Hi, I'd like you to design a hotel delivery robot: it takes a room-service order from the desk to the guest's door on its own, lifts included. We sell through service partners who lease robots to hotel chains, 2,000 a year. One order per trip: a bag of 250 x 220 mm and 220 mm high, 10 kg at most, locked in until the guest unlocks it on a screen, and handed over at least 500 mm above the floor. It must stay locked if the power fails, and the powered door may never press a hand with more than 60 N.

It drives at 1.5 m/s and runs 6 hours on 24 V. Keep it under 1.1 m tall and 60 kg, and let it turn on the spot in a 600 mm circle. It meets lift sills of 10 mm, gaps of 30 mm and ramps of 1 in 10, fully loaded. It has to notice people, feet and stairs in its way, and stop within 0.7 m on the level, also when power drops out. Staff must still be able to push it aside with a flat battery. Guests will lean on top (250 N), kick the skirt on the door side (200 N) and push the shut door (100 N). Our charging dock exists: two contacts, one above the other, 118 and 142 mm above the floor, 5 A.

Partners must be able to swap the battery with hand tools while the robot stands on its wheels. Parts and assembly should come to about €2,500. We're a plastics and sheet-metal shop: our moulds open straight, without slides, and we have no welder.

# The design

**What the trip asks of the machine**

I budget 47 kg; by estimate the parts add up to about 51 kg, so I size for 61 kg loaded, or 598 N. A 1 in 10 ramp then asks 60 N at the tyres, 2.5 N m per wheel. The harder case is a caster standing against a 10 mm sill. Leans, kicks and a stop from full speed size the frame.

**Turning in its own footprint**

Two driven wheels sit on the centre line of a round body, with one twin caster ahead and one behind. The bumper is the outermost part at radius 255, so the robot turns in a 510 mm circle. With the axle 150 mm toward one end, the far side would sweep a radius of 400 mm, which misses the 600 mm circle.

The wheels are 165 mm hub motors, rated 6.5 N m, 13 N m peak. A separate gearmotor 120 mm long, inboard of the tyre, would reach from 160 to 40 mm off centre, into the 150 mm wide battery. That battery belongs low, between the wheels.

**Keeping six tyres on an uneven floor**

Rigid drive wheels would lift off at a sill, so each hangs on a swing arm with about 14 mm of travel each way. The springs are soft: 21 mm of compression at 3.8 N/mm gives 80 N each. With the weight of wheels and arms, the tyres carry about 235 N, and the casters take the rest.

Soft springs alone hardly hold the body upright. They give 2 x 3.8 N/mm x (182.5 mm)² = 250 N m/rad in roll, and the loaded weight takes back 598 N x 0.34 m = 203. A 10 mm square torsion bar clamped in both arms adds about 2,800 N m/rad and still lets them rise together.

The arms pivot 57 mm above the floor and 150 mm ahead of the axle, so driving adds 57/150 = 0.38 of the push to the tyre load. At a friction of 0.7 that gives about 224 N of grip. The leading caster touches the floor 145 mm from the axle, the trailing one 185 mm, so the leading one carries 203 of the casters' 363 N. The sill asks at most 203 N x 0.93 = 189 N, over the motors' rated 158 N and well under their peak of 315 N.

**Stopping without power**

Each motor has a brake that springs shut when its coil loses current. Two of 5 N m give 121 N at the tyres, against 130 N of grip, and stop 61 kg from 1.5 m/s in 0.57 m. The stop button cuts the current to the brakes and the drive relay and, by its second contact, the servo driver's enable. For pushing by hand, a release button lifts the brakes, with a flat pack from a small battery of its own: 0.6 Ah at 0.66 A lasts about 50 minutes.

**Seeing round a body that is in the way**

A scanner on the skirt's face would see 180° at best. I put it inside, behind a slot between deck and upper body, on the leading side. The body then stands on a bent steel channel on the door side of the axis and two spacers nearer the door, which leaves about 250° free. The scan plane at 263 mm misses feet and stairs, so a depth camera looks down over the way of travel and another over the door side. Six ultrasonic sensors, a bumper and a switching edge cover what is close.

The robot travels scanner first, so a following guest faces the screen. Door first it only creeps off its dock.

**A door that stays out of the corridor**

A hinged leaf would swing some 300 mm toward the guest. A shutter rising 246 mm from the top of the opening would reach 1,092 mm before any screen is added. A drum sector that turns 90° inside the jacket needs neither room. It is black polycarbonate, tied by a steel arm to a pivot on the body's axis, with its foot sliding on an arc track, where four small ball bearings guide it sideways.

The sill lies at 600 mm, 75 mm above the mat, so nothing rolls out as the door opens. A 20-tooth brass pinion drives an acetal rack, a sector of a 356-tooth ring, at 17.8:1; the motor's 105 rpm opens the door in about 2.5 s. Unlimited, its 1 N m would press with 89 N at the rim, and its worm gear can't be pushed back. A slip clutch set to 0.45 N m limits that to 40 N at the rim and 49 N at the upper end of the closing edge, which lies nearer the axis. The current limit acts earlier, at 29 N.

A spring-loaded bolt locks the shut door, 5.5 mm deep behind the rack's end lug; current only opens it. The track is glass-filled PBT, since nylon swells with damp and could pinch the bolt.

**Making the frame and the skin**

Frame plates are laser cut, with bent brackets, screws and clinched nuts, as nothing may be welded. The base is 6 mm steel, which keeps weight low down. Deck and floor plate are aluminium; in steel they would add about 7 kg and use up most of the mass margin. Posts above the neck are stock slotted extrusion, sawn and tapped.

Covers are injection moulded ABS. Vacuum forming needs cheaper tools, but each cover would then be trimmed by hand and have its bosses glued in. A €50,000 tool spread over 6,000 robots is about €8 a piece, so the cost aim favours moulding. Straight-opening moulds split jacket and skirt into front and rear halves; most holes across the draw are drilled in jigs. Both light ring halves come from one tool, as do both side strips.

**Power and wiring**

The 24 V, 25 Ah pack holds 600 Wh, or 100 W for six hours. Electronics and lights take about 54 W and the open brakes 16 W, which leaves 30 W for driving and losses. Motor and battery leads cross the neck through one grommet, most sensor leads through another. Each skirt parts at one plug, with enough lead to stand it on the floor beside the robot.

**Building and servicing it**

The base is wired while open. The deck is built and wired on the bench, then lowered onto its posts, which loads the springs. Floor plate and electronics follow, then the shelf with compartment and door drive, then the covers. Magnetic strips and the screen surround hide the screws of jacket and cap.

For a new battery, four screws free the rear skirt and two a keeper bar; the pack slides out over the caster. A wheel drops through the base plate once its leads are unplugged and drawn out of the bay and two clamp screws are out, and the door motor comes out downward.

**Check against the brief**

The wider stance asked for below is not in the model that follows yet, and holds up its release.

- Bag: met. The compartment is 280 x 245 x 320 mm and the opening 246 mm high. The liner under 10 kg is to be tested.
- Handover height: met, 600 mm.
- Height and turning circle: met, about 970 and 510 mm, 590 with the wider stance.
- Mass: about 51 kg by estimate, 54 with the wider stance, over my own budget but under 60; to be weighed.
- Speed: met, 174 rpm on 165 mm tyres.
- Six hours: to be tested. A full charge at 5 A takes at least 5 hours.
- Ramp: met, 2.5 of 6.5 N m, 2.6 with the wider stance.
- Sill and gap: to be tested. With the wider stance the leading caster carries 216 N, and the sill asks 216 N x 0.93 = 201 N of the 224 N of grip. A caster sinks 3 mm into a 30 mm gap; sills are best taken rolling slowly.
- Stop: 0.57 m by calculation once the brakes have closed; to be tested, since each 0.1 s of closing adds 0.15 m and grip exceeds braking by only 7%. With the wider stance it is 0.60 m, so the brakes must close within 0.06 s. Down a ramp it takes longer, so on mapped ramps the controller holds it to 1 m/s: 58 N on 64 kg stop it in 0.55 m.
- Pushing with a flat battery: met by calculation, for about 50 minutes, while the button is held.
- Door force: 49 N at the closing edge by calculation, to be tested, as it rests on clutch friction.
- Lock without power: met.
- Seeing people, feet and stairs: to be tested. The floor sensors sit just beyond the casters, too late at full speed, so stairs depend on the camera. Near mapped stairs the controller makes it creep, at a speed to be tested, so that those sensors stop it in time.
- Lean of 250 N: at the screen's middle the bracket's leg sees 250 N x 103 mm over 201 mm³, 128 MPa. At the cap's front edge, over 200 mm out, the leg alone would yield, and the 3 mm top plate under it bends too. So the cap also stands on two 1 mm rubber pads on the jacket's ledge, near its front. The leg alone would give over 10 mm, so even pads that sit 1 mm low leave it only about a tenth of that bending. To be tested, together with the front shell and its four screws.
- Kick: to be tested. At 4 mm the front skirt's brackets would see about 155 MPa if both shared the kick; off centre, one could see twice that and yield. Both are 6 mm thick, so one alone sees 310 MPa x (4/6)² = 138 MPa. Their holes lie close to the bend and are drilled after it.
- Door push: missed. At the door's mid-height 500 N x 0.145 m / 0.73 m = 99 N tips the empty robot, and a slanting push does so at 500 N x 0.114 m / 0.73 m = 78 N. The wider stance cures only part of that, as the last paragraph shows. Whether the door and its guides bear 100 N is to be tested.
- Dock contacts: met, 118 and 142 mm.
- Battery change: met, six screws, on its wheels.
- Cost: not costed. Stock extrusion, shared tools and bent sheet serve it, but parts and assembly must be priced against the €2,500 before release.
- Finding its way, calling lifts and unlocking on the screen: not shown. The software, with the speed limits above, must still be written, and the link to the lifts worked out with the hotels' lift makers.

The weak spot I can't accept is stability: by estimate, about 42 N of push at the screen lifts a caster. Casters, drive wheels and floor sensors must stand 40 mm further out. Skirt, light ring and the jacket's foot have to widen with them, and the swing arms, wheel openings and leads need a new layout. That adds about 3 kg of base plate; 530 N x 0.185 m / 0.73 m = 134 N at the door then tips it. A slanting push tips it over the line from caster to drive wheel, 142 mm from the axis, at 530 N x 0.142 m / 0.73 m = 103 N. At the top of the door's upright face, 0.82 m up, 92 N is enough, so the slanting push is still missed: the casters' layout must change too, perhaps to two side by side at each end, and be worked out before release. All these figures fall as the springs give, so both pushes must be tested. Door first, an emergency stop has no tipping margin, hence the creeping.

design.py (build123d, millimetres) builds the pieces and their assembly, and ends with product, the parts list, where each made piece names the folder of its shop programs. Its other words: bodies: what moves as one, the first standing still; joins: how the copies of a body hold; joints: a tree, each at 0 in the pose drawn; after: joints that move first; holds_by: the pair that keeps a setting, or hand, or load; stops: copies that meet at the end of a range; couples: gears, screws, belts and cables; followers: pushed along until they touch; rolls: how it runs on the floor; springs: their two ends; order: each copy with the way it comes from, and how far; show: about six seconds of the product at work; along: threaded on before the wire is fixed; carries: the load of its use; yearly: how many are made in a year; spec: the ratings, loads, sizes and flows of such a product; drives: what moves each axis; tools: tool points with their payload; harnesses: wires and cables with their ends, holds and runs, cut to length. Part 1 of 4:

FILE: design.py
"""Hotel delivery robot: two sprung and braked hub motors, two twin casters, one compartment behind a turning door.
X points through the door, Y to the left, Z up; "front" is the door's side. It travels toward -X, behind its scanner, rear camera and bumper,
so that a guest who follows it sees the screen. Door first it only creeps, to leave its dock."""
from functools import cache
from math import acos, asin, cos, degrees, hypot, pi, radians, sin, sqrt, tan

from build123d import *


SIDES = (1, -1)


def polar(r, angle):
    return r * cos(radians(angle)), r * sin(radians(angle))


def four(x, y, about=(0, 0)):
    return [(about[0] + i * x, about[1] + j * y) for i in SIDES for j in SIDES]


# ---------------------------------------------------------------- skin
WALL, SHELL_WALL = 3, 4  # the two jacket shells are thicker for their long flow
DRAFT = 1
SEAM = 0.3  # gap between neighbouring covers
FAR = 600  # length of cutters that run right through
SKIRT_R, SKIRT_WAIST_Z = 250, 130
SKIRT_FOOT_R, SKIRT_Z = 237, 38
RING_Z0, RING_Z1, RING_R0, RING_R1 = 202, 228, 244, 240
RING_GAP = 1  # over and under the ring; it takes up the frame's tolerances
SKIRT_TOP, JACKET_Z = RING_Z0 - RING_GAP, RING_Z1 + RING_GAP
BODY_R, FLARE_Z = 213, 490  # the jacket is a cylinder above FLARE_Z
DRUM_R = 204  # shield and neck
BACK_R, BACK_Z, BACK_LEDGE_Z, BACK_EDGE_X = 206, 458, 736, -50
SLOPE, LEDGE_Z = 14, 848  # the plane of the ledge, 1 mm under the cap's hem, and its height on the axis
LEDGE_FRONT_X, LEDGE_REAR_X, EDGE_R = 135, -131, 4
# Side view of the jacket's edge: x, z, corner radius
JACKET_EDGE = [(274, 210, 0), (206, 390, 40), (155, 500, 520),
               (LEDGE_FRONT_X, LEDGE_Z - LEDGE_FRONT_X * tan(radians(SLOPE)), 22),
               (LEDGE_REAR_X, LEDGE_Z - LEDGE_REAR_X * tan(radians(SLOPE)), 62), (-273, 210, 0)]
SCAN_Z, SCAN_SLOT, SCAN_END_X = 263, 34, -8  # the neck leaves the scanner about 250 of its 270 degrees
STRIP_W, STRIP_L, STRIP_Z, TRIM_T = 38, 350, 570, 1.5
STRIP_MAGNET_D, STRIP_MAGNETS_Z, PANEL_MAGNET_D, MAGNET_PLAY = 8, (502, 596, 690), 6, 0.4
BADGE_D, BADGE_Z, BADGE_ANGLE = 50, 596, -137
SHIELD_Z, SILL_Z, SHIELD_EDGE_X = 360, 600, 136
WINDOW = [(-58, 448, 25), (58, 448, 25), (80, 420, 8), (44, 384, 30), (-44, 384, 30), (-80, 420, 8)]  # y, z, radius
REAR_WINDOW_L, REAR_WINDOW_H, REAR_WINDOW_Z = 104, 40, 616  # in the back panel
DOOR_R, DOOR_Z, DOOR_TOP_Z, DOOR_SHOULDER, DOOR_CROWN = 199, 498, 860, 36, 3
DOOR_HALF, DOOR_TRAVEL, DOOR_EDGE_X, DOOR_GAP = 49, 90, 108, 1.8
BEZEL_L, BEZEL_W, SONAR_D, BEZEL_TUBE_D = 36, 22, 14, 18
FRONT_BEZEL_ANGLES, REAR_BEZEL_ANGLES = (-43, 0, 43), (157, -157)
HIGH_BEZEL_Z = 178  # the rear skirt's middle sensor stands over the charging contacts
# The black strip on the rear skirt spans the whole width of the path, stands proud of all else and switches after 2 mm
BUMPER_Z, BUMPER_W, BUMPER_HALF, BUMPER_R = 72, 16, 80, SKIRT_R + 5
BUMPER_LEAD_Y, LEAD_HOLE = -88, 5
SKIRT_PINHOLES_Z, SKIRT_SLOT_Z = (72, 160), 95
# The cap, over the ledge's plane: height, rise toward the rear (deg), rear, half width, widest at, fullness, nose, front, corner sharpness
CAP_ROWS = [(0, 0, 220, 207, 0, 2.0, 212, 142, 40), (20, 0.3, 217, 203, 0, 2.0, 212, 139, 36),
            (39, 0.9, 211, 196, 1, 2.05, 217, 135, 30), (56, 1.6, 200, 185, 4, 2.15, 232, 128, 22),
            (68, 2.2, 188, 173, 10, 2.3, 265, 119, 16), (74, 2.6, 179, 165, 16, 2.45, 310, 110, 13),
            (76, 2.8, 171, 159, 20, 2.5, 350, 104, 12), (74, 2.0, 163, 153, 23, 2.45, 380, 99, 11),
            (71, 0.8, 152, 146, 27, 2.38, 400, 95, 11), (69, 0, 138, 140, 30, 2.3, 420, 91, 11)]
PANEL_H, PANEL_T = 69, 2
PANEL_ROW = (135, 137, 30, 2.3, 420, 88, 11)
SCREEN_X, SCREEN_L, SCREEN_W = -17, 122, 163  # 8 inch, 4:3
GRILLE_X, GRILLE_ANGLE, GRILLE_D, GRILLE_STEP, DIMPLE = -62, 110, 2.4, 2.2, 0.6
GRILLE_COLUMNS, GRILLE_ROWS = 11, [(174, 5), (180, 5), (185, 5), (189.5, 5), (193.5, 0), (197, 0)]  # radius, open holes; the others are dimples
PINHOLE_X, PINHOLE_D = 101, 1.6  # in the cap's brow
NECK_SCOOP, NECK_FLARE = 8, 9
# The neck under the cap's overhang: height on the axis, slope, share of the scoop, share of the flare
NECK_ROWS = [(715, 0, 1, 0), (745, 3, 1, 0), (775, 7, 1, 0), (800, 10, 1, 0), (820, 12, 0.8, 0.08), (836, 13, 0.4, 0.45), (850, 14, 0, 1)]
STOP_Z, STOP_SEAT_X, STOP_CUP_D, STOP_HOLE = 775, -188, 44, 22.3  # IEC 60947-5-1 panel hole
POWER_Z, POWER_SEAT_X, POWER_CUP_D, POWER_HOLE = 826, -192, 26, 19.2
RELEASE_Z, RELEASE_SEAT_X = 700, -201  # the button that frees the brakes

# ---------------------------------------------------------------- holes
CLEAR = {3: 3.4, 4: 4.5, 5: 5.5, 6: 6.6}  # ISO 273, medium
PILOT = {2.2: 1.75, 2.9: 2.3, 3.5: 2.8, 4.2: 3.35}  # for thread-forming screws
CLINCH = {6: (8.7, 11, 4)}  # self-clinching nuts: hole, body, height
STANDOFF_D, STANDOFF_L = 4.2, 8
DOOR_PIN_TAP, POST_TAP = 8, 14  # depths of thread
PASS_D, SMALL_PASS_D = 44, 12  # grommet holes

# ---------------------------------------------------------------- running gear
WHEEL_D, WHEEL_W, TRACK = 165, 44, 365  # 6.5 inch hub motor
AXLE_Z, AXLE_D, AXLE_FLAT = WHEEL_D / 2, 16, 7
BASE_R, BASE_Z, BASE_T = 234, 29, 6
BASE_TOP = BASE_Z + BASE_T
BRAKE_D, BRAKE_T = 84, 17  # 5 N m each: they stop the loaded robot from 1.5 m/s in 0.57 m, and hold it on 11 degrees
ARM_Y, ARM_W, ARM_H, ARM_X0, ARM_TOP = 125, 30, 25, -65, 101
# The arms trail from pivots on the leading side: driving adds 0.38 of a tyre's push to its load, and braking hands as much to the casters
PIVOT_X, PIVOT_Z, SWING = 150, 57, 5.5  # the suspension's X sizes run from the axle toward the pivot
LEG_W, LEG_Z = 24, 46  # the arm's leg, down to the pivot
ARM_X1 = PIVOT_X + LEG_W / 2
ROLL_BAR, ROLL_BAR_X, ROLL_BAR_PLAY, ROLL_BAR_PROUD = 10, 112, 0.2, 0.3  # 480 N m/rad in twist: 2800 N m/rad in roll, beside the springs' 250
ROLL_BAR_TOP = ARM_TOP + ROLL_BAR_PROUD
PIN_D, PIN_PLAY, PIN_HEAD_D, PIN_HEAD_T, PIN_TAIL = 10, 0.06, 16, 3, 4
GROOVE_D, GROOVE_W = 8, 1.05  # DIN 6799
BUSH_D, BUSH_L, BUSH_FLANGE_D, BUSH_FLANGE_T = 12, 10, 18, 1  # ISO 3547 flanged bush
FORK_X, FORK_T, FORK_L, FORK_TOP, FORK_PITCH = 125, 5, 80, 70, 40
DOWEL_D, DOWEL_L, DOWEL_PITCH = 4, 10, 64  # two dowels set each wheel straight
DOWEL_SLIP_D = 4.2  # they are pressed into the base plate, and the bracket slips over them
FORK_HALF = ARM_W / 2 + BUSH_FLANGE_T + 0.3 + FORK_T
ARM_PIN_GRIP, DOOR_PIN_GRIP = 2 * FORK_HALF + 0.6, BUSH_L + 0.3
CLAMP_L, CLAMP_T, CLAMP_PITCH, CLAMP_TAP = 44, 8, 28, 14
CLAMP_Z = AXLE_Z - AXLE_FLAT - CLAMP_T
HATCH_Y = 91  # clamp and wheel come out downward through the base plate
BUFFER_D, BUFFER_TIP_D, BUMP_H, DROOP_H, DROOP_BUFFER_X = 25, 16, 20, 30, 42
# 3.8 N/mm, 79 N as fitted: the casters keep over half of the weight, so that both stay on the floor in an emergency stop
SPRING_D, SPRING_WIRE, SPRING_COILS, SPRING_FREE, SPRING_FITTED = 32, 3, 9, 111, 90
SEAT_D, SPIGOT_D, SPIGOT_TIP_D, SPIGOT_L, SPIGOT_LAND = 34, 25, 18, 55.5, 8
CASTER_X, CASTER_D, CASTER_W, CASTER_TWIN, CASTER_TRAIL = 165, 75, 13, 40, 20  # diameter and trail
CASTER_H, CASTER_PLATE, CASTER_PITCH, CASTER_WELL_D = 102, 62, 46, 128
BRIDGE_T, BRIDGE_L, BRIDGE_HALF, BRIDGE_FOOT = 4, 70, 66, 97
BRIDGE_HOLES = four(20, 88)
# The battery slides out rearward, over the caster's bridge and under the light ring
BATTERY_L, BATTERY_W, BATTERY_H, BATTERY_X, BATTERY_Z = 260, 150, 84, 30, 112
BATTERY_REAR = BATTERY_X - BATTERY_L / 2
TRAY_T, TRAY_FOOT, TRAY_HOLE_Y, TRAY_LEG_X, TRAY_LEG_L, TRAY_LIP_W, TRAY_LIP_H = 2, 100, 90, -50, 36, 120, 34
PAD_L, PAD_W, PAD_T, PAD_SQUEEZE = 110, 24, 4, 1
PAD_X = BATTERY_REAR + BATTERY_L - PAD_SQUEEZE
STRAP_X, STRAP_L, STRAP_HALF, STRAP_FOOT_Z, STRAP_Z = 70, 80, BATTERY_W / 2 + 1, BASE_TOP + TRAY_T, BATTERY_Z + BATTERY_H + 1
STRAP_HOLES, TRAY_HOLES = four(25, TRAY_HOLE_Y, (STRAP_X, 0)), [(TRAY_LEG_X, s * TRAY_HOLE_Y) for s in SIDES]
KEEPER_W, KEEPER_T, KEEPER_PITCH, KEEPER_Z = 26, 3, 178, BATTERY_Z + 20  # the bar that presses the battery into its pad
POST_D, POSTS = 16, [(x, s * y) for x, y in ((145, 115), (-105, 160)) for s in SIDES]
FLOOR_EYE_X, FLOOR_EYE_Y, FLOOR_EYE_D, FLOOR_EYE_EAR = 208, 70, 10, 14  # floor sensors, beyond both casters
SKIRT_BOSS_X, SKIRT_BOSS_Y, SKIRT_BOSS_Z, SKIRT_FOOT_X, SKIRT_BRACKET_T = 195, 110, (55, 90), 174, 6
SKIRT_WELL_D, SKIRT_ANGLE_W, SKIRT_ANGLE_T, SKIRT_ANGLE_PITCH = 9, 24, 4, 12  # the rear skirt is screwed on from outside, through wells
CONTACT_L, CONTACT_W, CONTACT_T, CONTACT_PITCH, STUD_PITCH = 70, 14, 2, 24, 44
BLOCK_X, BLOCK_RISE, BLOCK_L, BLOCK_W, BLOCK_PITCH = -230, 15, 84, 50, 110

# ---------------------------------------------------------------- deck, neck and electronics bay
PLATE_R, DECK_Z, DECK_T = 203, 238, 6
DECK_TOP = DECK_Z + DECK_T
NECK_H, NECK_T, NECK_X0, NECK_X1, NECK_L = 42, 3, 8, 42, 396
NECK_HOLES = [(30, y) for y in (-170, -20, 20, 170)]
SPACERS = [(170, 65), (170, -65)]
PASSES = [(115, 40), (115, -40)]  # power on the left, signals on the right
RING_WALL_R, RING_BOSS_R, RING_ANGLES = 225, 194, (-70, -25, 25, 70)
RING_HOLES = [polar(RING_BOSS_R, a + turn) for turn in (0, 180) for a in RING_ANGLES]
SCANNER_X, SCANNER_Z, SCANNER_W, SCANNER_H, SCANNER_PITCH = -165, 211, 50, 70, 40
BRACKET_T = 2  # the small brackets
SCANNER_MOUNT_HOLES = [(SCANNER_X, 46), (SCANNER_X, -46)]
DRIVER_AT, DRIVER_L, DRIVER_W, DRIVER_H = (-30, 45), 97, 150, 31  # it hangs under the shelf, in the open bay
DRIVER_HOLES = four(28, 70)
FLOOR_Z, FLOOR_T = DECK_TOP + NECK_H, 5
FLOOR_TOP = FLOOR_Z + FLOOR_T
PROFILE, PROFILE_BORE, PROFILE_TAP = 20, 4.2, 14  # 20 x 20 slot 6 extrusion
LOWER_UPRIGHTS, UPPER_UPRIGHTS = four(80, 135), four(50, 148)
COMPUTER_X, COMPUTER_L, COMPUTER_W, COMPUTER_H, COMPUTER_FLANGE = -125, 110, 124, 52, 3
COMPUTER_HOLES = four(35, 68)
FAN_AT, FAN_W, FAN_H, FAN_PITCH = (-120, -103), 50, 15, 40
RESERVE_AT, RESERVE_L, RESERVE_W, RESERVE_H, RESERVE_PITCH, RESERVE_FLANGE = (127, 100), 56, 46, 50, 66, 3  # the brakes' own battery
BOARD_T, BOARD_LIFT, BOARD_MARGIN = 1.6, 10, 5
BOARDS = {"Power board": ((20, 64), 130, 116), "Motion board": ((25, -52), 100, 80), "Door board": ((10, -135), 100, 50)}  # centre, length, width
CAMERA_X, CAMERA_Z, CAMERA_PITCH, CAMERA_TILT = 165, 438, 45, 20  # it sees the floor from 0.31 m ahead of the skirt
CAMERA_FEET = [(182, 18), (182, -18)]

# ---------------------------------------------------------------- shelf, door drive and compartment
SHELF_R, SHELF_Z, SHELF_T = 192, 483, 4
SHELF_TOP = SHELF_Z + SHELF_T
TAB_W, TAB_Z = 16, 467
SHIELD_TABS, BACK_TABS = (-38, 38), (-150, 150)
TRUNK_PASS = (-150, 58)
BUTTON_PASS_ANGLE, BUTTON_PASS_D = 192, 24  # a notch in the shelf's rim for the back panel's wires
SWITCH_PASSES = (70, -160)  # degrees, on SWITCH_PASS_R
SWITCH_PASS_R = 182
RAIL_Y, RAIL_W, RAIL_T, RAIL_PITCH, RAIL_FOOT_Y, RAIL_SCREW_Z = BODY_R - SHELL_WALL, 34, 4, 18, 186, (520, 705)
RAIL_TOP, SHELL_SCREW_Y = RAIL_SCREW_Z[1] + 12, BODY_R - 0.4
MODULE, PINION_TEETH, RING_TEETH, BACKLASH, MESH_PLAY = 1, 20, 356, 0.3, 0.15
RACK_R, RACK_T, RACK_FACE = MODULE * RING_TEETH / 2, 3, 7
PINION_R, PINION_ANGLE, PINION_FACE, PINION_HUB, PINION_HUB_D = RACK_R - MODULE * PINION_TEETH / 2 - MESH_PLAY, -45, 8, 8, 16
PINION_Z = DOOR_Z - (PINION_FACE - RACK_FACE) / 2
SHAFT_D, SHAFT_FLAT = 6, 2.5  # the gearmotor's D shaft
# The slip clutch: two disc springs (DIN 2093 C 18) press the pinion onto its hub with 205 N. It slips at 0.45 N m, which is 40 N at the door's edge.
SLEEVE_D, SLEEVE_PLAY, SLEEVE_L = 9, 0.05, 12.5
DISC_D, DISC_BORE, DISC_T, DISC_FITTED, SHIM_T = 18, 9.2, 0.45, 0.65, 0.5  # a free disc is 1.05 high
CIRCLIP_Z, CIRCLIP_T, CIRCLIP_GROOVE_D, CIRCLIP_GROOVE_W = PINION_FACE + 2 * DISC_FITTED + SHIM_T, 1, 8.6, 1.1  # DIN 471
GEARBOX_H, GEARBOX_SPIGOT_D = 27, 24  # the spigot sets the mesh, and its hole lets the pinion through
GEARMOTOR_HOLES = [(x, y) for x in (11, -27) for y in (12, -12)]
SETTING = 1  # slots set the door's height by so much each way
END_STOP_ANGLE = DOOR_HALF - 1  # where the lugs under the rack meet the ends of the track
LUG_ANGLES, LUG_Z, LUG_T = (-30, 0, 30), DOOR_Z + 9, 3.5
END_LUG_W, END_LUG_L, END_LUG_H = 4, 10, 6
# The latch's bolt springs up through shelf and track behind the lug as the door shuts, and catches it 5.5 deep; its coil draws it down
BOLT_W, BOLT_L, BOLT_PLAY, BOLT_TRAVEL, LATCH_H, LATCH_FLANGE = 6, 10, 0.5, 7, 36, 2
LATCH_HOLES = [(-16, s * 5) for s in SIDES]
ROLLER_R, ROLLER_D, ROLLER_W, ROLLER_PLAY, ROLLER_ANGLES = 188, 10, 4, 0.2, (-39, -13, 13, 39)  # 623 bearings
TRACK_HALF, TRACK_FILLET, TRACK_EAR_R, TRACK_EARS = 9, 0.8, 172, (-128, -90, -20, 35)
TRACK_PEG_D, TRACK_PEGS = 5, [polar(183, PINION_ANGLE + s * 14) for s in SIDES]  # they locate the track beside the pinion
TRACK_SLOT_L, TRACK_BOLT_PLAY = 7, 1  # the second peg stands in a slot, and the latch's bolt passes clear of the track
TRACK_HOLE_D = 5.2  # the pegs locate the track, and its screws only clamp it
# DIN 41635 B subminiature switch; from the line of its holes the plunger stands free at 9.2 and trips at 8.4, and the case ends at 7.3
SWITCH_R, SWITCH_PITCH, SWITCH_BACK, SWITCH_CASE, SWITCH_T, SWITCH_TRAVEL = 187, 9.5, 7.8, 7.3, 6.4, 1.4
BIN_L, BIN_W, BIN_H, BIN_Z = 280, 245, 320, 523  # the compartment's clear size, and its floor
BIN_R, BIN_DRAFT, BIN_MOUTH_X = 188, 0.7, 122
BIN_REAR = round(sqrt(BIN_R ** 2 - (BIN_W / 2) ** 2) - BIN_L - 0.5)
BIN_FEET, BIN_FOOT_D, MAT_T, SEAL_T = four(100, 45), 17, 2, 1
BIN_TOP = BIN_Z + MAT_T + BIN_H
BRUSH_Z, BRUSH_W = SILL_Z - 17, 7  # its 9 mm pile closes the slot at the sill as the door leaves it
TOP_Z, TOP_T, TOP_R = BIN_TOP + 1, 3, 184
TOP_TOP = TOP_Z + TOP_T
STAY_X, STAY_Z, STAY_PITCH = -172, 868, 36  # where the top plate holds the back panel
LAMP_X, LAMP_PITCH = -72, 110
DOOR_ARM_Z, DOOR_ARM_T, DOOR_ARM_W = TOP_TOP + PIN_HEAD_T + BUSH_FLANGE_T, 3, 70
UPSTAND_Z, UPSTAND_SCREW_Z, UPSTAND_PITCH = 878, 871, 46

# ---------------------------------------------------------------- inside the cap, in its own frame
CRADLE_H, CRADLE_T = 54, 3  # the screen bracket's upper face and thickness
CRADLE_LEG_X, CRADLE_LEG_W = -103, 134  # it bears a guest who leans on the cap
CRADLE_FEET = [(-120, 30), (-120, -30)]
CAP_BOSSES = four(55, 102, (SCREEN_X, 0))
CAP_PAD_L, CAP_PAD_W, CAP_PAD_T, CAP_PAD_R, CAP_PAD_ANGLE = 30, 5, 1, 206, 60  # they bear the cap's front on the jacket's ledge
PANEL_MAGNETS = four(38, 100, (SCREEN_X, 0))
DISPLAY_HOLES = four(55, 75)
HEAD_X, HEAD_L, HEAD_W = -65, 80, 100  # the screen computer
HEAD_HOLES = four(35, 45)
EAR_Y, EAR_L, EAR_W, EAR_ANGLE, SPEAKER_PITCH = 135, 46, 60, 45, 46


# ================================================================ shared features
UP = (Align.CENTER, Align.CENTER, Align.MIN)
DOWN = (Align.CENTER, Align.CENTER, Align.MAX)
FLIP, ABOUT = Rot(180, 0, 0), Rot(0, 0, 180)
CAP = Pos(0, 0, LEDGE_Z) * Rot(0, SLOPE, 0)  # the cap's own frame


def facing(point, way):
    """A place whose Z points that way."""
    return Plane(origin=point, z_dir=way).location


def radial(r, angle, z):
    """A place on the body whose Z points outward and whose X is level."""
    return Rot(0, 0, angle) * Pos(r, 0, z) * Plane.YZ.location


def outline(corners):
    """A face through corners (x, y) or (x, y, radius)."""
    points = [c[:2] for c in corners]
    turn = sum(a[0] * b[1] - a[1] * b[0] for a, b in zip(points, points[1:] + points[:1]))
    with BuildSketch() as sketch:
        Polygon(*(points if turn > 0 else points[::-1]), align=None)
        for x, y, radius in (c for c in corners if len(c) > 2 and c[2]):
            fillet(sketch.vertices().sort_by_distance((x, y, 0))[0], radius)
    return sketch.face()


def block(x0, x1, y0, y1, z0, z1):
    return Solid.make_box(x1 - x0, y1 - y0, z1 - z0, Plane((x0, y0, z0)))


def rod(d, start, way, length):
    return Solid.make_cylinder(d / 2, length, Plane(origin=start, z_dir=way))


def peg(d, start, way, length, draft=DRAFT):
    """A drafted boss that is d across at its start and widens along its way; a negative draft gives a core pin."""
    return Solid.make_cone(d / 2, d / 2 + length * tan(radians(draft)), length, Plane(origin=start, z_dir=way))


def turned(section, start=0, arc=360):
    """A section (r, z), as corners or as a face, revolved about Z."""
    face = section if isinstance(section, Face) else outline(section)
    return Solid.revolve((Plane.XZ * face).rotate(Axis.Z, start), arc, Axis.Z)


def across(face, width=FAR):
    """A side view (x, z) extruded to both sides."""
    return Solid.extrude(Plane.XZ.offset(width / 2) * face, (0, width, 0))


def along(face, x0, x1):
    """A front view (y, z) extruded from x0 to x1."""
    return Solid.extrude(Plane.YZ.offset(x0) * face, (x1 - x0, 0, 0))


def slot_face(length, width, at=(0, 0), angle=0):
    with BuildSketch() as sketch:
        with Locations(at):
            SlotOverall(length, width, rotation=angle)
    return sketch.face()


def beside(path, gap):
    """The corners of a path moved to its left by gap, each with +1 for a left turn or -1 for a right turn."""
    points = [Vector(p[0], p[1]) for p in path]
    ways = [(b - a).normalized() for a, b in zip(points, points[1:])]
    out = []
    for p, a, b in zip(points, ways[:1] + ways, ways + ways[-1:]):
        q = p + Vector(-a.Y - b.Y, a.X + b.X) * (gap / (1 + a.dot(b)))
        out.append((q.X, q.Y, 0 if a is b else 1 if a.cross(b).Z > 0 else -1))
    return out


def bent(path, t):
    """The section of a bent sheet that lies to the left of the path; the inside radius is one thickness."""
    other = beside(path, t)
    near = [(*p, {0: 0, 1: 2 * t, -1: t}[q[2]]) for p, q in zip(path, other)]
    far = [(x, y, {0: 0, 1: t, -1: 2 * t}[turn]) for x, y, turn in other]
    return outline(near + far[::-1])


# ================================================================ the skin's bodies; inset is the depth under the outer face
@cache
def flared_body(inset=0, seam=90):
    with BuildSketch() as section:
        with BuildLine():
            TangentArc((BODY_R - inset, FLARE_Z), (RING_R1 - inset, JACKET_Z), tangent=(0, -1))
            Polyline((RING_R1 - inset, JACKET_Z), (0, JACKET_Z), (0, 950), (BODY_R - inset, 950), (BODY_R - inset, FLARE_Z))
        make_face()
    return turned(section.face(), seam)


def jacket_side_view(inset=0):
    return outline([(x, y, c[2] - turn * inset) for (x, y, turn), c in zip(beside(JACKET_EDGE, inset), JACKET_EDGE)])


def scan_slot(inset=0):
    half, end = SCAN_SLOT / 2 + inset, SCAN_END_X + inset
    mouth = half + SKIRT_R * tan(radians(0.6))
    return across(outline([(end - SKIRT_R, SCAN_Z - mouth), (end, SCAN_Z - half, half - 2), (end, SCAN_Z + half, half - 2), (end - SKIRT_R, SCAN_Z + mouth)]))


@cache
def jacket_body(side, inset=0):
    """The front (1) or rear (-1) half of the jacket, solid."""
    with BuildPart() as body:
        add(flared_body(inset, 90 + 90 * side))
        add(across(jacket_side_view(inset)), mode=Mode.INTERSECT)
        split(bisect_by=Plane((-10 * side, 0, 0), z_dir=(side, 0, 0)))
        if not inset:
            skin = [f for f in body.faces() if f.geom_type in (GeomType.TORUS, GeomType.REVOLUTION) or f.geom_type == GeomType.CYLINDER and abs(f.normal_at().Z) < 1e-6]
            rim = [e for f in skin for e in f.edges() if e.bounding_box().size.Z > 0.01 and e.bounding_box().size.X > 0.01]
            fillet(rim, EDGE_R)
        if side < 0:
            add(scan_slot(inset), mode=Mode.SUBTRACT)
    return body.part


@cache
def skirt_body(inset=0):
    with BuildSketch() as section:
        with BuildLine():
            TangentArc((SKIRT_R - inset, SKIRT_WAIST_Z), (RING_R0 - inset, SKIRT_TOP), tangent=(0, 1))
            TangentArc((SKIRT_R - inset, SKIRT_WAIST_Z), (SKIRT_FOOT_R - inset, SKIRT_Z), tangent=(0, -1))
            Polyline((RING_R0 - inset, SKIRT_TOP), (0, SKIRT_TOP), (0, SKIRT_Z), (SKIRT_FOOT_R - inset, SKIRT_Z))
        make_face()
    return turned(section.face(), 90)


@cache
def door_body(inset=0, half=180):
    r, top = DOOR_R - inset, DOOR_TOP_Z - inset
    hub = 20
    crown = top + (r - hub) * tan(radians(DOOR_CROWN))
    return turned([(hub, DOOR_Z), (r, DOOR_Z), (r, top, DOOR_SHOULDER - inset), (hub, crown)], -half, 2 * half)


def d_shape(rear, half, widest, fullness, nose, front, sharp):
    """Points round an oval whose front is cut straight, with blended corners."""
    half_turn = [0, 12, 24, 32, 38, 43, 47, 51, 55, 60, 66, 74, 84, 96, 110, 124, 138, 152, 166]
    points = []
    for angle in half_turn + [180] + [-a for a in half_turn[:0:-1]]:
        c, s = polar(1, angle)
        low, high = 0, FAR
        for _ in range(40):
            r = (low + high) / 2
            x = r * c - widest
            oval = (abs(x / (nose if x > 0 else rear + widest)) ** fullness + abs(r * s / half) ** fullness) ** (1 / fullness)
            low, high = (r, high) if oval ** sharp + max(r * c / front, 0) ** sharp < 1 else (low, r)
        points.append((r * c, r * s))
    return points


def loop(points):
    return Wire([Edge.make_spline([Vector(p) for p in points], periodic=True, parameters=LOOP_STEPS[len(points)])])


def evened(rows, count):
    """Rows of points at even steps along the curves that run through the given rows."""
    ribs = [Edge.make_spline(list(points)) for points in zip(*rows)]
    return [[rib.position_at(k / (count - 1)) for rib in ribs] for k in range(count)]


def chord_steps(points):
    steps = [0]
    for a, b in zip(points, points[1:] + points[:1]):
        steps.append(steps[-1] + hypot(b[0] - a[0], b[1] - a[1]))
    return steps


NECK_ANGLES = range(0, 360, 9)
HEM = d_shape(*CAP_ROWS[3][2:])
LOOP_STEPS = {len(HEM): chord_steps(HEM), len(NECK_ANGLES): [*NECK_ANGLES, 360]}


@cache
def cap_body(inset=0):
    given = [[Vector(x, y, h - x * tan(radians(rise))) for x, y in d_shape(*shape)] for h, rise, *shape in CAP_ROWS]
    grid = evened(given, 22)
    rows = []
    for i, row in enumerate(grid):
        rows.append([])
        for k, p in enumerate(row):
            round_way = (row[(k + 1) % len(row)] - p).normalized() + (p - row[k - 1]).normalized()
            if i == len(grid) - 1:
                normal = Vector(0, 0, 1)
            else:
                up_way = (grid[i + 1][k] - p).normalized() + (p - grid[i - 1][k]).normalized() if i else Vector(0, 0, 1)
                normal = round_way.cross(up_way).normalized()
            rows[-1].append(p - normal * inset)
    return Solid.make_loft([loop(row) for row in rows])


def panel_face(grow=0):
    """The black panel's outline, in arcs."""
    rear, half, widest, fullness, nose, front, sharp = PANEL_ROW
    p = d_shape(rear + grow, half + grow, widest, fullness, nose, front + grow, sharp)
    return Face(Wire([Edge.make_three_point_arc(p[k], p[k + 1], p[(k + 2) % len(p)]) for k in range(2, len(p) - 2, 2)] + [Edge.make_line(p[-2], p[2])]))


@cache
def back_body(inset=0):
    """The drum inside the rear U: a cylinder up to the ledge, then the scooped neck that flares out to the cap."""
    rows = []
    for z, slope, scoop, flare in NECK_ROWS:
        rows.append([])
        for angle in NECK_ANGLES:
            off = abs(angle - 180)
            r = DRUM_R - inset - NECK_SCOOP * scoop * cos(min(off / 45, 1) * pi / 2) ** 2 + NECK_FLARE * flare * cos(min(off / 63, 1) * pi / 2) ** 1.5
            x, y = polar(r, angle)
            rows[-1].append(Vector(x, y, z - x * tan(radians(slope))))
    with BuildPart() as body:
        add(Solid.make_loft([loop(row) for row in evened(rows, 16)]))
        add(rod(2 * (BACK_R - inset), (0, 0, BACK_Z), (0, 0, 1), BACK_LEDGE_Z - inset - BACK_Z))
    return body.part


def grille_points(through):
    """The open holes in the middle of the two patches, or the dimples round them."""
    half = GRILLE_COLUMNS // 2
    return [polar(r, side * (GRILLE_ANGLE + k * GRILLE_STEP)) for side in SIDES for r, count in GRILLE_ROWS for k in range(-half, half + 1)
            if (2 * abs(k) < count) == through]


def cap_height(x, y):
    return max(point.Z for point, _ in cap_body().find_intersection_points(Axis((x, y, 0), (0, 0, 1))))


def holes(points, d, z0=-FAR, z1=2 * FAR):
    """Upright round cutters."""
    return [rod(d, (x, y, z0), (0, 0, 1), z1 - z0) for x, y in points]


def moved(points, by):
    return [(x + by[0], y + by[1]) for x, y in points]


def countersink(place, d=3, depth=8):
    """The cutter for an ISO 10642 head whose top lies at the place."""
    head, hole = 1.12 * d, CLEAR[d] / 2
    return place * turned([(0, -depth), (hole, -depth), (hole, hole - head), (head + 1, 1), (0, 1)])


def tapped_hole(d, pitch, depth, place):
    """A blind tapped hole that runs down from the place, with its tap drill."""
    core, drilled = (d - pitch) / 2, depth + 3 * pitch
    return place * turned([(0, 0), (d / 2, 0), (d / 2, -depth), (core, -depth), (core, -drilled), (0, -drilled - 0.6 * core)])


def board_holes(name):
    _, length, width = BOARDS[name]
    return four(length / 2 - BOARD_MARGIN, width / 2 - BOARD_MARGIN)


def shell_screws(side):
    return [facing((side * RAIL_PITCH / 2, s * SHELL_SCREW_Y, z), (0, s, 0)) for s in SIDES for z in RAIL_SCREW_Z]


STRIP_MAGNETS = [facing((0, s * RAIL_Y, z), (0, s, 0)) for s in SIDES for z in STRIP_MAGNETS_Z]


def magnet_notches():
    """Where the strips' magnets reach through the jacket's seams to the side rails."""
    return [at * rod(STRIP_MAGNET_D + MAGNET_PLAY, (0, 0, -1), (0, 0, 1), SHELL_WALL + 2) for at in STRIP_MAGNETS]


# ================================================================ covers
def jacket_opening(side):
    """The room that the jacket leaves for the shield and door, or for the back panel."""
    gap = DRUM_R + SEAM
    if side > 0:
        steps = [(gap, 100), (gap, SILL_Z + SEAM), (DOOR_R + 2, SILL_Z + SEAM), (DOOR_R + 2, 990)]
    else:
        steps = [(gap, 100), (gap, 400), (BACK_R + SEAM, 400), (BACK_R + SEAM, 810), (BACK_R + 1.5, 840), (BACK_R + 1.5, 990)]
    return turned([(0, 100), *steps, (0, 990)], 90 + 90 * side)


def shell_moulding(side):
    with BuildPart() as shell:
        add(jacket_body(side))
        ledge = block(-FAR, 0, -FAR, FAR, LEDGE_Z - SHELL_WALL, 2 * FAR)  # solid where it rises, so that the core draws out
        add(jacket_body(side, SHELL_WALL) - ledge, mode=Mode.SUBTRACT)
        flat = [(0, RAIL_Y + 0.16), (side * (RAIL_W / 2 + 1), RAIL_Y - 0.04)]  # drafted seats for the side rails
        extrude(Pos(0, 0, SHELF_Z) * outline(flat + [(x, -y) for x, y in flat[::-1]]), amount=RAIL_TOP + 1 - SHELF_Z, dir=(0, 0, 1), mode=Mode.SUBTRACT)
        add(jacket_opening(side), mode=Mode.SUBTRACT)
        add(magnet_notches(), mode=Mode.SUBTRACT)
        split(bisect_by=Plane((side * SEAM / 2, 0, 0), z_dir=(side, 0, 0)))
    return shell.part


def shell(side):
    with BuildPart() as part:
        add(shell_moulding(side))
        add([countersink(at) for at in shell_screws(side)], mode=Mode.SUBTRACT)  # under the strips
    return part.part


def make_front_shell():
    return shell(1)


def make_rear_shell():
    return shell(-1)


def make_side_strip():
    with BuildPart() as strip:
        add(flared_body(-TRIM_T, -90))
        add(flared_body(0, -90), mode=Mode.SUBTRACT)
        add(across(slot_face(STRIP_L, STRIP_W, (0, STRIP_Z), 90)), mode=Mode.INTERSECT)
        split(bisect_by=Plane.ZX)
    return strip.part


def make_badge():
    with BuildPart() as badge:
        Cylinder(BODY_R + TRIM_T, 2 * BADGE_D, rotation=(0, 0, 180))
        Cylinder(BODY_R, 2 * BADGE_D, rotation=(0, 0, 180), mode=Mode.SUBTRACT)
        add(rod(BADGE_D, (0, 0, 0), (1, 0, 0), FAR), mode=Mode.INTERSECT)
    return badge.part


def drum(r0, r1, z0, z1, start=180, arc=360):
    return turned([(r0, z0), (r1, z0), (r1, z1), (r0, z1)], start, arc)


def window_prism(grow=0):
    return along(outline([(y, z, c[2] + grow) for (y, z, _), c in zip(beside(WINDOW[-1:] + WINDOW + WINDOW[:1], grow)[1:], WINDOW)]), 100, 300)


def shield_moulding():
    with BuildPart() as shield:
        add(turned([(DRUM_R - WALL, SHIELD_Z), (DRUM_R, SHIELD_Z), (DRUM_R, SILL_Z, 1), (DRUM_R - WALL, SILL_Z)], 180))
        split(bisect_by=Plane.YZ.offset(SHIELD_EDGE_X))
        add(window_prism(0.2), mode=Mode.SUBTRACT)
    return shield.part


def make_shield():
    with BuildPart() as shield:
        add(shield_moulding())
        with Locations(*[radial(DRUM_R, a, TAB_Z) for a in SHIELD_TABS]):
            Hole(CLEAR[4] / 2, 2 * WALL)
    return shield.part


def rear_window_prism(grow=0):
    return along(slot_face(REAR_WINDOW_L + 2 * grow, REAR_WINDOW_H + 2 * grow, (0, REAR_WINDOW_Z)), 100, 300)


def window(r, prism):
    with BuildPart() as part:
        add(drum(r - WALL, r, SHIELD_Z, LEDGE_Z) & prism())
        add((drum(r - WALL - 1.5, r - WALL, SHIELD_Z, LEDGE_Z) & prism(6)) - prism(-2))  # bonding flange
    return part.part


def make_window():
    return window(DRUM_R, window_prism)


def make_rear_window():
    return window(BACK_R, rear_window_prism)


BUTTONS = [(STOP_Z, STOP_SEAT_X, STOP_CUP_D, STOP_HOLE, 12), (POWER_Z, POWER_SEAT_X, POWER_CUP_D, POWER_HOLE, 5),
           (RELEASE_Z, RELEASE_SEAT_X, POWER_CUP_D, POWER_HOLE, 6)]  # the last: the cup's depth


def back_moulding():
    with BuildPart() as panel:
        add(back_body())
        bosses = [peg(7.5, (STAY_X, s * STAY_PITCH / 2, STAY_Z), (-1, 0, 0), 40) for s in SIDES]
        add(back_body(WALL).cut(*bosses), mode=Mode.SUBTRACT)
        split(bisect_by=Plane(CAP).offset(CAP_PAD_T - SEAM), keep=Keep.BOTTOM)
        split(bisect_by=Plane.YZ.offset(BACK_EDGE_X), keep=Keep.BOTTOM)
        for z, seat, cup, hole, depth in BUTTONS:  # sunk cups; the stop button's head stands proud of its rim even when pressed
            at = facing((seat, 0, z), (-1, 0, 0))
            add(at * turned([(0, -WALL), (cup / 2 + 2.5, -WALL), (cup / 2 + 3.2, depth // 2), (cup / 2 + 2.8, depth, 1), (0, depth)]))
            add(at * turned([(0, -2 * WALL), (hole / 2, -2 * WALL), (hole / 2, 0), (cup / 2, 0), (cup / 2 + 0.6, depth + 1), (0, depth + 1)]),
                mode=Mode.SUBTRACT)
        add([peg(PILOT[3.5], (STAY_X, s * STAY_PITCH / 2, STAY_Z), (-1, 0, 0), 20, -0.5) for s in SIDES], mode=Mode.SUBTRACT)
        add(ABOUT * rear_window_prism(0.2), mode=Mode.SUBTRACT)
    return panel.part


def make_back_panel():
    with BuildPart() as panel:
        add(back_moulding())
        with Locations(*[radial(BACK_R, a, TAB_Z) for a in BACK_TABS]):
            Hole(CLEAR[4] / 2, 2 * WALL)
    return panel.part


def door_room():
    return CAP.inverse() * door_body(-DOOR_GAP, 80)


def make_cap():
    floor = PANEL_H - PANEL_T - WALL
    with BuildPart() as cap:
        add(cap_body())
        add(cap_body(WALL), mode=Mode.SUBTRACT)
        add(door_room(), mode=Mode.SUBTRACT)
        split(bisect_by=Plane.XY.offset(CAP_PAD_T))  # the hem stands clear of the ledge, on two pads
        extrude(Pos(0, 0, floor) * panel_face(2), amount=WALL, dir=(0, 0, 1))
        extrude(Pos(0, 0, PANEL_H - PANEL_T) * panel_face(SEAM), amount=PANEL_T, dir=(0, 0, 1), mode=Mode.SUBTRACT)
        with Locations((SCREEN_X, 0, PANEL_H)):
            Box(SCREEN_L + 1, SCREEN_W + 1, 12, align=DOWN, mode=Mode.SUBTRACT)
        add([peg(7.5, (x, y, CRADLE_H), (0, 0, 1), floor - CRADLE_H) for x, y in CAP_BOSSES])
        add([peg(CLEAR[3] + 0.05, (x, y, floor), (0, 0, -1), floor - CRADLE_H) for x, y in CAP_BOSSES], mode=Mode.SUBTRACT)
        add([countersink(Pos(x, y, floor + WALL)) for x, y in CAP_BOSSES], mode=Mode.SUBTRACT)  # under the black panel
        add(holes(grille_points(True), GRILLE_D, 2, 90) + holes([(PINHOLE_X, 0)], PINHOLE_D, floor, 90), mode=Mode.SUBTRACT)
        add([rod(GRILLE_D, (x, y, cap_height(x, y) - DIMPLE), (0, 0, 1), 10) for x, y in grille_points(False)], mode=Mode.SUBTRACT)
        add(holes(PANEL_MAGNETS, PANEL_MAGNET_D + MAGNET_PLAY), mode=Mode.SUBTRACT)
    return cap.part


def make_screen_surround():
    with BuildPart() as surround:
        extrude(panel_face(), amount=PANEL_T, dir=(0, 0, 1))
        with Locations((SCREEN_X, 0)):
            Box(SCREEN_L + 2 * SEAM, SCREEN_W + 2 * SEAM, 4 * PANEL_T, mode=Mode.SUBTRACT)
    return surround.part


def make_cap_pad():
    with BuildPart() as pad:
        Box(CAP_PAD_W, CAP_PAD_L, CAP_PAD_T, align=UP)
    return pad.part


def door_moulding():
    with BuildPart() as door:
        add(door_body(0, DOOR_HALF))
        add(door_body(WALL, 80), mode=Mode.SUBTRACT)
        split(bisect_by=Plane.YZ.offset(DOOR_EDGE_X))
        half = DOOR_ARM_W / 2
        upstand = outline([(-half, DOOR_TOP_Z), (half, DOOR_TOP_Z), (half, UPSTAND_Z, 5), (-half, UPSTAND_Z, 5)])  # under the cap
        add(along(upstand, DOOR_EDGE_X, DOOR_EDGE_X + WALL) - door_body(WALL / 2, 80))
        for s in SIDES:
            slot = slot_face(CLEAR[3] + 2 * SETTING, CLEAR[3], (s * UPSTAND_PITCH / 2, UPSTAND_SCREW_Z), 90)
            add(along(slot, DOOR_EDGE_X, DOOR_EDGE_X + WALL), mode=Mode.SUBTRACT)
            split(bisect_by=Plane(polar(DOOR_R - 1, s * DOOR_HALF), z_dir=polar(-1, s * (DOOR_HALF + 45))))  # blunts the closing edge
    return door.part


DOOR_SCREWS = [radial(DOOR_R, a, LUG_Z) for a in LUG_ANGLES]


def make_door():
    with BuildPart() as door:
        add(door_moulding())
        with Locations(*DOOR_SCREWS):
            Hole(CLEAR[3] / 2, 2 * WALL)  # behind the shield
    return door.part


def make_light_ring():
    under = RING_Z1 - WALL
    with BuildPart() as ring:
        add(turned([(RING_R0, RING_Z0), (RING_R0 - 0.03, RING_Z0 + 2.5), (RING_R1, RING_Z1),
                    (235.5, RING_Z1), (235, RING_Z1 + 3), (233.2, RING_Z1 + 3), (233, RING_Z1),  # the rib locates the jacket
                    (RING_WALL_R - WALL, RING_Z1), (RING_WALL_R - WALL + 0.3, RING_Z0 + 3),
                    (RING_WALL_R - 0.2, RING_Z0 + 3), (RING_WALL_R, under),  # this wall carries the LED strip
                    (RING_R1 - 2.5, under), (RING_R0 - WALL, RING_Z0)], -90, 180))
        split(bisect_by=Plane.YZ.offset(SEAM / 2))
        rib = outline([(232, under), (233, RING_Z0 - 6), (239.5, RING_Z0 - 6), (240.7, RING_Z0 - 3), (240.8, RING_Z0), (242, RING_Z0), (239, under)])
        wedge = along(outline([(-1.1, under), (1.1, under), (0.7, RING_Z0 - 6), (-0.7, RING_Z0 - 6)]), 220, 250)
        for angle in RING_ANGLES:  # tabs to the deck and ribs that locate the skirt
            turn = Rot(0, 0, angle)
            extrude(turn * Pos(0, 0, under) * outline([(RING_BOSS_R - 8, -9, 6), (RING_WALL_R - 2, -12), (RING_WALL_R - 2, 12), (RING_BOSS_R - 8, 9, 6)]),
                    amount=WALL)
            add([turn * peg(8, (RING_BOSS_R, 0, DECK_Z), (0, 0, -1), DECK_Z - RING_Z1), turn * (across(rib, 4) & wedge)])
            add(turn * peg(PILOT[3.5], (RING_BOSS_R, 0, DECK_Z), (0, 0, -1), DECK_Z - under, -0.5), mode=Mode.SUBTRACT)
    return ring.part


SKIRT_BOSSES = [(SKIRT_BOSS_X, s * SKIRT_BOSS_Y, z) for s in SIDES for z in SKIRT_BOSS_Z]
SKIRT_WELLS = [facing((-x - WALL, y, z), (-1, 0, 0)) for x, y, z in SKIRT_BOSSES]  # their floors


def skirt_moulding(side):
    bosses = [(at, 4.2) for at in SKIRT_BOSSES] if side > 0 else [((BLOCK_X, s * BLOCK_PITCH / 2, SKIRT_WAIST_Z), 3.5) for s in SIDES]
    wells = SKIRT_WELLS if side < 0 else []
    with BuildPart() as skirt:
        add(skirt_body())
        add(skirt_body(WALL).cut(*[peg(2 * d, at, (side, 0, 0), 45, 0.6) for at, d in bosses],
                                 *[at * peg(SKIRT_WELL_D + 4.4, (0, 0, -WALL), (0, 0, 1), 45) for at in wells]), mode=Mode.SUBTRACT)
        split(bisect_by=Plane((side * SEAM / 2, 0, 0), z_dir=(side, 0, 0)))
        add([peg(PILOT[d], at, (side, 0, 0), 45, -0.5) & skirt_body(0.8 * WALL) for at, d in bosses], mode=Mode.SUBTRACT)
        for at in wells:
            add([at * peg(SKIRT_WELL_D, (0, 0, 0), (0, 0, 1), 45), at * rod(CLEAR[4], (0, 0, 0), (0, 0, -1), WALL)], mode=Mode.SUBTRACT)
        with BuildSketch(Plane.YZ.offset(side * SKIRT_R)):
            if side > 0:
                with Locations(*[(0, z) for z in SKIRT_PINHOLES_Z]):
                    Circle(4)
                with Locations((0, SKIRT_SLOT_Z)):
                    SlotOverall(30, 5)
            else:
                with Locations((0, SKIRT_WAIST_Z)):
                    RectangleRounded(BLOCK_L + 0.4, BLOCK_W + 0.4, 8)  # for the charging contacts
                with Locations((BUMPER_LEAD_Y, BUMPER_Z)):
                    Circle(LEAD_HOLE / 2)  # under the bumper
        extrude(amount=30, both=True, mode=Mode.SUBTRACT)
    return skirt.part


def skirt_place(angle, z, inset=0):
    """A place on the skirt above its waist, whose Z is square to the skin."""
    rise, fall = SKIRT_TOP - SKIRT_WAIST_Z, SKIRT_R - RING_R0
    curve = (rise ** 2 + fall ** 2) / (2 * fall)
    return radial(SKIRT_R - inset - curve, angle, SKIRT_WAIST_Z) * Rot(-degrees(asin((z - SKIRT_WAIST_Z) / curve)), 0, 0) * Pos(0, 0, curve)


FRONT_BEZELS, REAR_BEZELS = ([radial(SKIRT_R, a, SKIRT_WAIST_Z) for a in angles] for angles in (FRONT_BEZEL_ANGLES, REAR_BEZEL_ANGLES))
REAR_BEZELS += [skirt_place(180, HIGH_BEZEL_Z)]
BEZELS = FRONT_BEZELS + REAR_BEZELS


def skirt(side, bezels):
    with BuildPart() as part:
        add(skirt_moulding(side))
        with Locations(*bezels):
            Hole(BEZEL_TUBE_D / 2, 2 * WALL)
    return part.part


def make_front_skirt():
    return skirt(1, FRONT_BEZELS)


def make_rear_skirt():
    return skirt(-1, REAR_BEZELS)


def skirt_curve(grow=0):
    """The skirt's waist as a bezel sees it."""
    return rod(2 * (SKIRT_R + grow), (0, -50, -SKIRT_R), (0, 1, 0), 100).rotate(Axis((0, 0, -SKIRT_R), (0, 1, 0)), 45)


def make_bezel():
    with BuildPart() as bezel:
        extrude(slot_face(BEZEL_L, BEZEL_W), amount=4, both=True)
        add(skirt_curve(TRIM_T), mode=Mode.INTERSECT)
        add(skirt_curve(), mode=Mode.SUBTRACT)
        add(peg(BEZEL_TUBE_D - 0.4, (0, 0, -8), (0, 0, 1), 8.5))
        add(peg(SONAR_D + 0.1, (0, 0, TRIM_T), (0, 0, -1), 10, 0.6), mode=Mode.SUBTRACT)
    return bezel.part


def contact_pad(inset=0):
    with BuildPart() as pad:
        with BuildSketch(Plane.XY.offset(-WALL)):
            RectangleRounded(BLOCK_L - 2 * inset, BLOCK_W - 2 * inset, 8 - inset)
        extrude(amount=WALL + BLOCK_RISE - inset, taper=DRAFT)
    return pad.part


def make_contact_block():
    with BuildPart() as part:
        with BuildSketch():
            RectangleRounded(BLOCK_PITCH + 14, BLOCK_W + 8, 8)
        extrude(amount=-WALL)
        add(contact_pad())
        add(contact_pad(WALL), mode=Mode.SUBTRACT)
        with GridLocations(BLOCK_PITCH, 0, 2, 1):
            Hole(2)
        with GridLocations(STUD_PITCH, CONTACT_PITCH, 2, 2):
            Hole(CLEAR[4] / 2)
    return part.part


def make_contact():
    with BuildPart() as bar:
        extrude(slot_face(CONTACT_L, CONTACT_W), amount=CONTACT_T)
        with GridLocations(STUD_PITCH, 0, 2, 1):
            Hole(2)  # for M4 self-clinching studs
    return bar.part

# ================================================================ compartment and door drive
def bin_body(inset=0):
    """The liner, solid; inset is the depth under its outer face."""
    z0, z1, g = BIN_Z - WALL + inset, BIN_TOP, WALL - inset
    r0, r1 = BIN_R + g, BIN_R + g + (z1 - z0) * tan(radians(BIN_DRAFT))
    path = [(175, 212), (100, BIN_W / 2), (BIN_REAR, BIN_W / 2), (BIN_REAR, -BIN_W / 2), (100, -BIN_W / 2), (175, -212)]
    corners = [(x, y, {0: 0, 1: 10 + g, -1: 32 - g}[turn]) for x, y, turn in beside(path, -g)]
    with BuildPart() as body:
        extrude(Pos(0, 0, z0) * outline(corners + [(250, corners[-1][1]), (250, corners[0][1])]), amount=z1 - z0)
        draft(body.faces().filter_by(Axis.Z, reverse=True), Plane.XY.offset(z0), -BIN_DRAFT)
        add(turned([(0, z0), (r0, z0), (r1, z1), (0, z1)], -90, 180) + block(-250, 0, -250, 250, z0, z1), mode=Mode.INTERSECT)
        fillet(body.edges().group_by(Axis.Z)[0], 7 - inset)
    return body.part


def bin_mouth():
    top = BIN_TOP
    return across(outline([(250, SILL_Z - 2), (BIN_MOUTH_X, SILL_Z - 2, 6), (BIN_MOUTH_X - 5, top - 30), (BIN_MOUTH_X - 28, top + 10), (250, top + 10)]))


def make_liner():
    under = BIN_Z - WALL
    rib = outline([(-0.9, under), (0.9, under), (0.7, under - 9), (-0.7, under - 9)])
    with BuildPart() as liner:
        add(bin_body())
        add(bin_body(WALL), mode=Mode.SUBTRACT)
        add(bin_mouth(), mode=Mode.SUBTRACT)
        x, y = BIN_FEET[0]
        add([Pos(0, s * y) * along(rib, -x - 25, x + 25) for s in SIDES])  # ribs and hollow feet
        add([Pos(s * x, 0) * across(rib, BIN_W - 25) for s in (1, 0, -1)])
        feet = BIN_FEET + [(0, 0)]
        add([peg(BIN_FOOT_D, (*at, SHELF_TOP), (0, 0, 1), under - SHELF_TOP, 1.5) for at in feet])
        add([peg(BIN_FOOT_D - 2 * WALL, (*at, SHELF_TOP + WALL), (0, 0, 1), BIN_Z - SHELF_TOP, 1.5) for at in feet], mode=Mode.SUBTRACT)
        add(holes(BIN_FEET, CLEAR[4]), mode=Mode.SUBTRACT)
    return liner.part


MAT = [(BIN_REAR + 5, 5 - BIN_W / 2, 6), (120, 5 - BIN_W / 2, 20), (216, 0, 160), (120, BIN_W / 2 - 5, 20), (BIN_REAR + 5, BIN_W / 2 - 5, 6)]


def make_mat():
    with BuildPart() as mat:
        extrude(outline(MAT), amount=MAT_T)
    return mat.part


def flank(teeth, r, thickness):
    """Half the angle of a 20 degree involute tooth at radius r."""
    involute = lambda a: tan(a) - a
    pitch = MODULE * teeth / 2
    return degrees(thickness / 2 / pitch + involute(radians(20)) - involute(acos(min(pitch * cos(radians(20)) / r, 1))))


END_LUGS = [Rot(0, 0, s * END_STOP_ANGLE) * Pos(ROLLER_R, -s * END_LUG_L / 2, DOOR_Z) for s in SIDES]
LATCH = END_LUGS[0] * Pos(-BOLT_PLAY, -(END_LUG_L + BOLT_L) / 2 - BOLT_PLAY, SHELF_Z - DOOR_Z)
LATCH_SCREWS = [tuple((LATCH * Pos(*p)).position)[:2] for p in LATCH_HOLES]


def bolt_way(play, outward=0):
    """The room that the latch's bolt slides in."""
    return block(-BOLT_W / 2 - play, BOLT_W / 2 + play + outward, -BOLT_L / 2 - play, BOLT_L / 2 + play, -2 * BOLT_TRAVEL, SHELF_T + WALL)


def rack_moulding():
    step, tip, root = 360 / RING_TEETH, RACK_R - MODULE, RACK_R + 1.25 * MODULE
    gaps = [a for k in range(-RING_TEETH, RING_TEETH) if abs(a := PINION_ANGLE + k * step) < DOOR_HALF - step / 2]
    teeth = [polar(r, a + s * flank(RING_TEETH, r, pi * MODULE / 2 + BACKLASH / 2)) for a in gaps for r, s in ((tip, -1), (root, -1), (root, 1), (tip, 1))]
    rim, top, face = DOOR_R - WALL, DOOR_Z + RACK_T, DOOR_Z + RACK_FACE
    with BuildPart() as rack:
        add(turned([(tip - 1, DOOR_Z), (rim + 0.04, DOOR_Z), (rim, top), (root + 2.6, top), (root + 2.4, face), (tip - 1, face)], -DOOR_HALF, 2 * DOOR_HALF))
        extrude(Pos(0, 0, DOOR_Z) * outline([(0, 0), polar(tip, -DOOR_HALF - 1), *teeth, polar(tip, DOOR_HALF + 1)]), amount=RACK_FACE, mode=Mode.SUBTRACT)
        lug = turned([(rim - LUG_T - 0.1, top), (rim, top), (rim - 0.2, LUG_Z + 6), (rim - LUG_T + 0.1, LUG_Z + 6)], -5, 10)
        add([Rot(0, 0, a) * (lug & along(outline([(-9, top), (9, top), (6, LUG_Z + 6, 2), (-6, LUG_Z + 6, 2)]), 150, 250)) for a in LUG_ANGLES])
        for at in END_LUGS:
            with BuildSketch(at):
                Rectangle(END_LUG_W, END_LUG_L)
            extrude(amount=-END_LUG_H, taper=DRAFT)
        pins = [polar(ROLLER_R, a) for a in ROLLER_ANGLES]
        add([peg(6.2, (*at, DOOR_Z + 10), (0, 0, -1), 10 - RACK_T) for at in pins] + holes(pins, 5, DOOR_Z - 0.5, DOOR_Z))
        add([peg(PILOT[2.9] - 0.1, (*at, DOOR_Z - 0.5), (0, 0, 1), 11, 0.6) for at in pins], mode=Mode.SUBTRACT)
    return rack.part


def make_rack():
    with BuildPart() as rack:
        add(rack_moulding())
        with Locations(*DOOR_SCREWS):
            Hole(CLEAR[3] / 2, 9)
    return rack.part


def make_pinion():
    pitch = MODULE * PINION_TEETH / 2
    root, base, tip = pitch - 1.25 * MODULE, pitch * cos(radians(20)), pitch + MODULE
    step = 360 / PINION_TEETH
    at = lambda r, k, s: polar(r, k * step + s * flank(PINION_TEETH, r, pi * MODULE / 2 - BACKLASH / 2))
    with BuildPart() as pinion:
        with BuildSketch():
            with BuildLine():
                for k in range(PINION_TEETH):
                    for s in SIDES:
                        Line(at(root, k, s), at(base, k, s))
                        ThreePointArc(at(base, k, s), at((base + tip) / 2, k, s), at(tip, k, s))
                    Line(at(tip, k, -1), at(tip, k, 1))
                    Line(at(root, k, 1), at(root, k + 1, -1))
            make_face()
        extrude(amount=PINION_FACE)
        Hole(SLEEVE_D / 2)
    return pinion.part


def make_clutch_hub():
    hub, r, groove, top = PINION_HUB_D / 2, (SLEEVE_D - SLEEVE_PLAY) / 2, CIRCLIP_GROOVE_D / 2, CIRCLIP_Z + CIRCLIP_T
    with BuildPart() as part:
        with BuildSketch(Plane.XZ):
            Polygon((0, -PINION_HUB), (hub, -PINION_HUB), (hub, 0), (r, 0), (r, top - CIRCLIP_GROOVE_W), (groove, top - CIRCLIP_GROOVE_W), (groove, top),
                    (r, top), (r, SLEEVE_L - 0.4), (r - 0.4, SLEEVE_L), (0, SLEEVE_L), align=None)
        revolve(axis=Axis.Z)
        Hole(SHAFT_D / 2)
        add(rod(4, (0, 0, -PINION_HUB / 2), (-1, 0, 0), PINION_HUB_D), mode=Mode.SUBTRACT)  # M4, for the set screw
    return part.part


SWITCHES = [Rot(0, 0, DOOR_HALF) * Pos(SWITCH_R, 0, DOOR_Z + SWITCH_T / 2 - 1),
            Rot(0, 0, -DOOR_HALF - DOOR_TRAVEL) * Pos(SWITCH_R, 0, DOOR_Z + SWITCH_T / 2 - 1) * Rot(180, 0, 0)]
SWITCH_HOLES = [tuple((at * Pos(s * SWITCH_PITCH / 2, SWITCH_BACK)).position)[:2] for at in SWITCHES for s in SIDES]
TRACK_HOLES = [polar(TRACK_EAR_R, a) for a in TRACK_EARS]
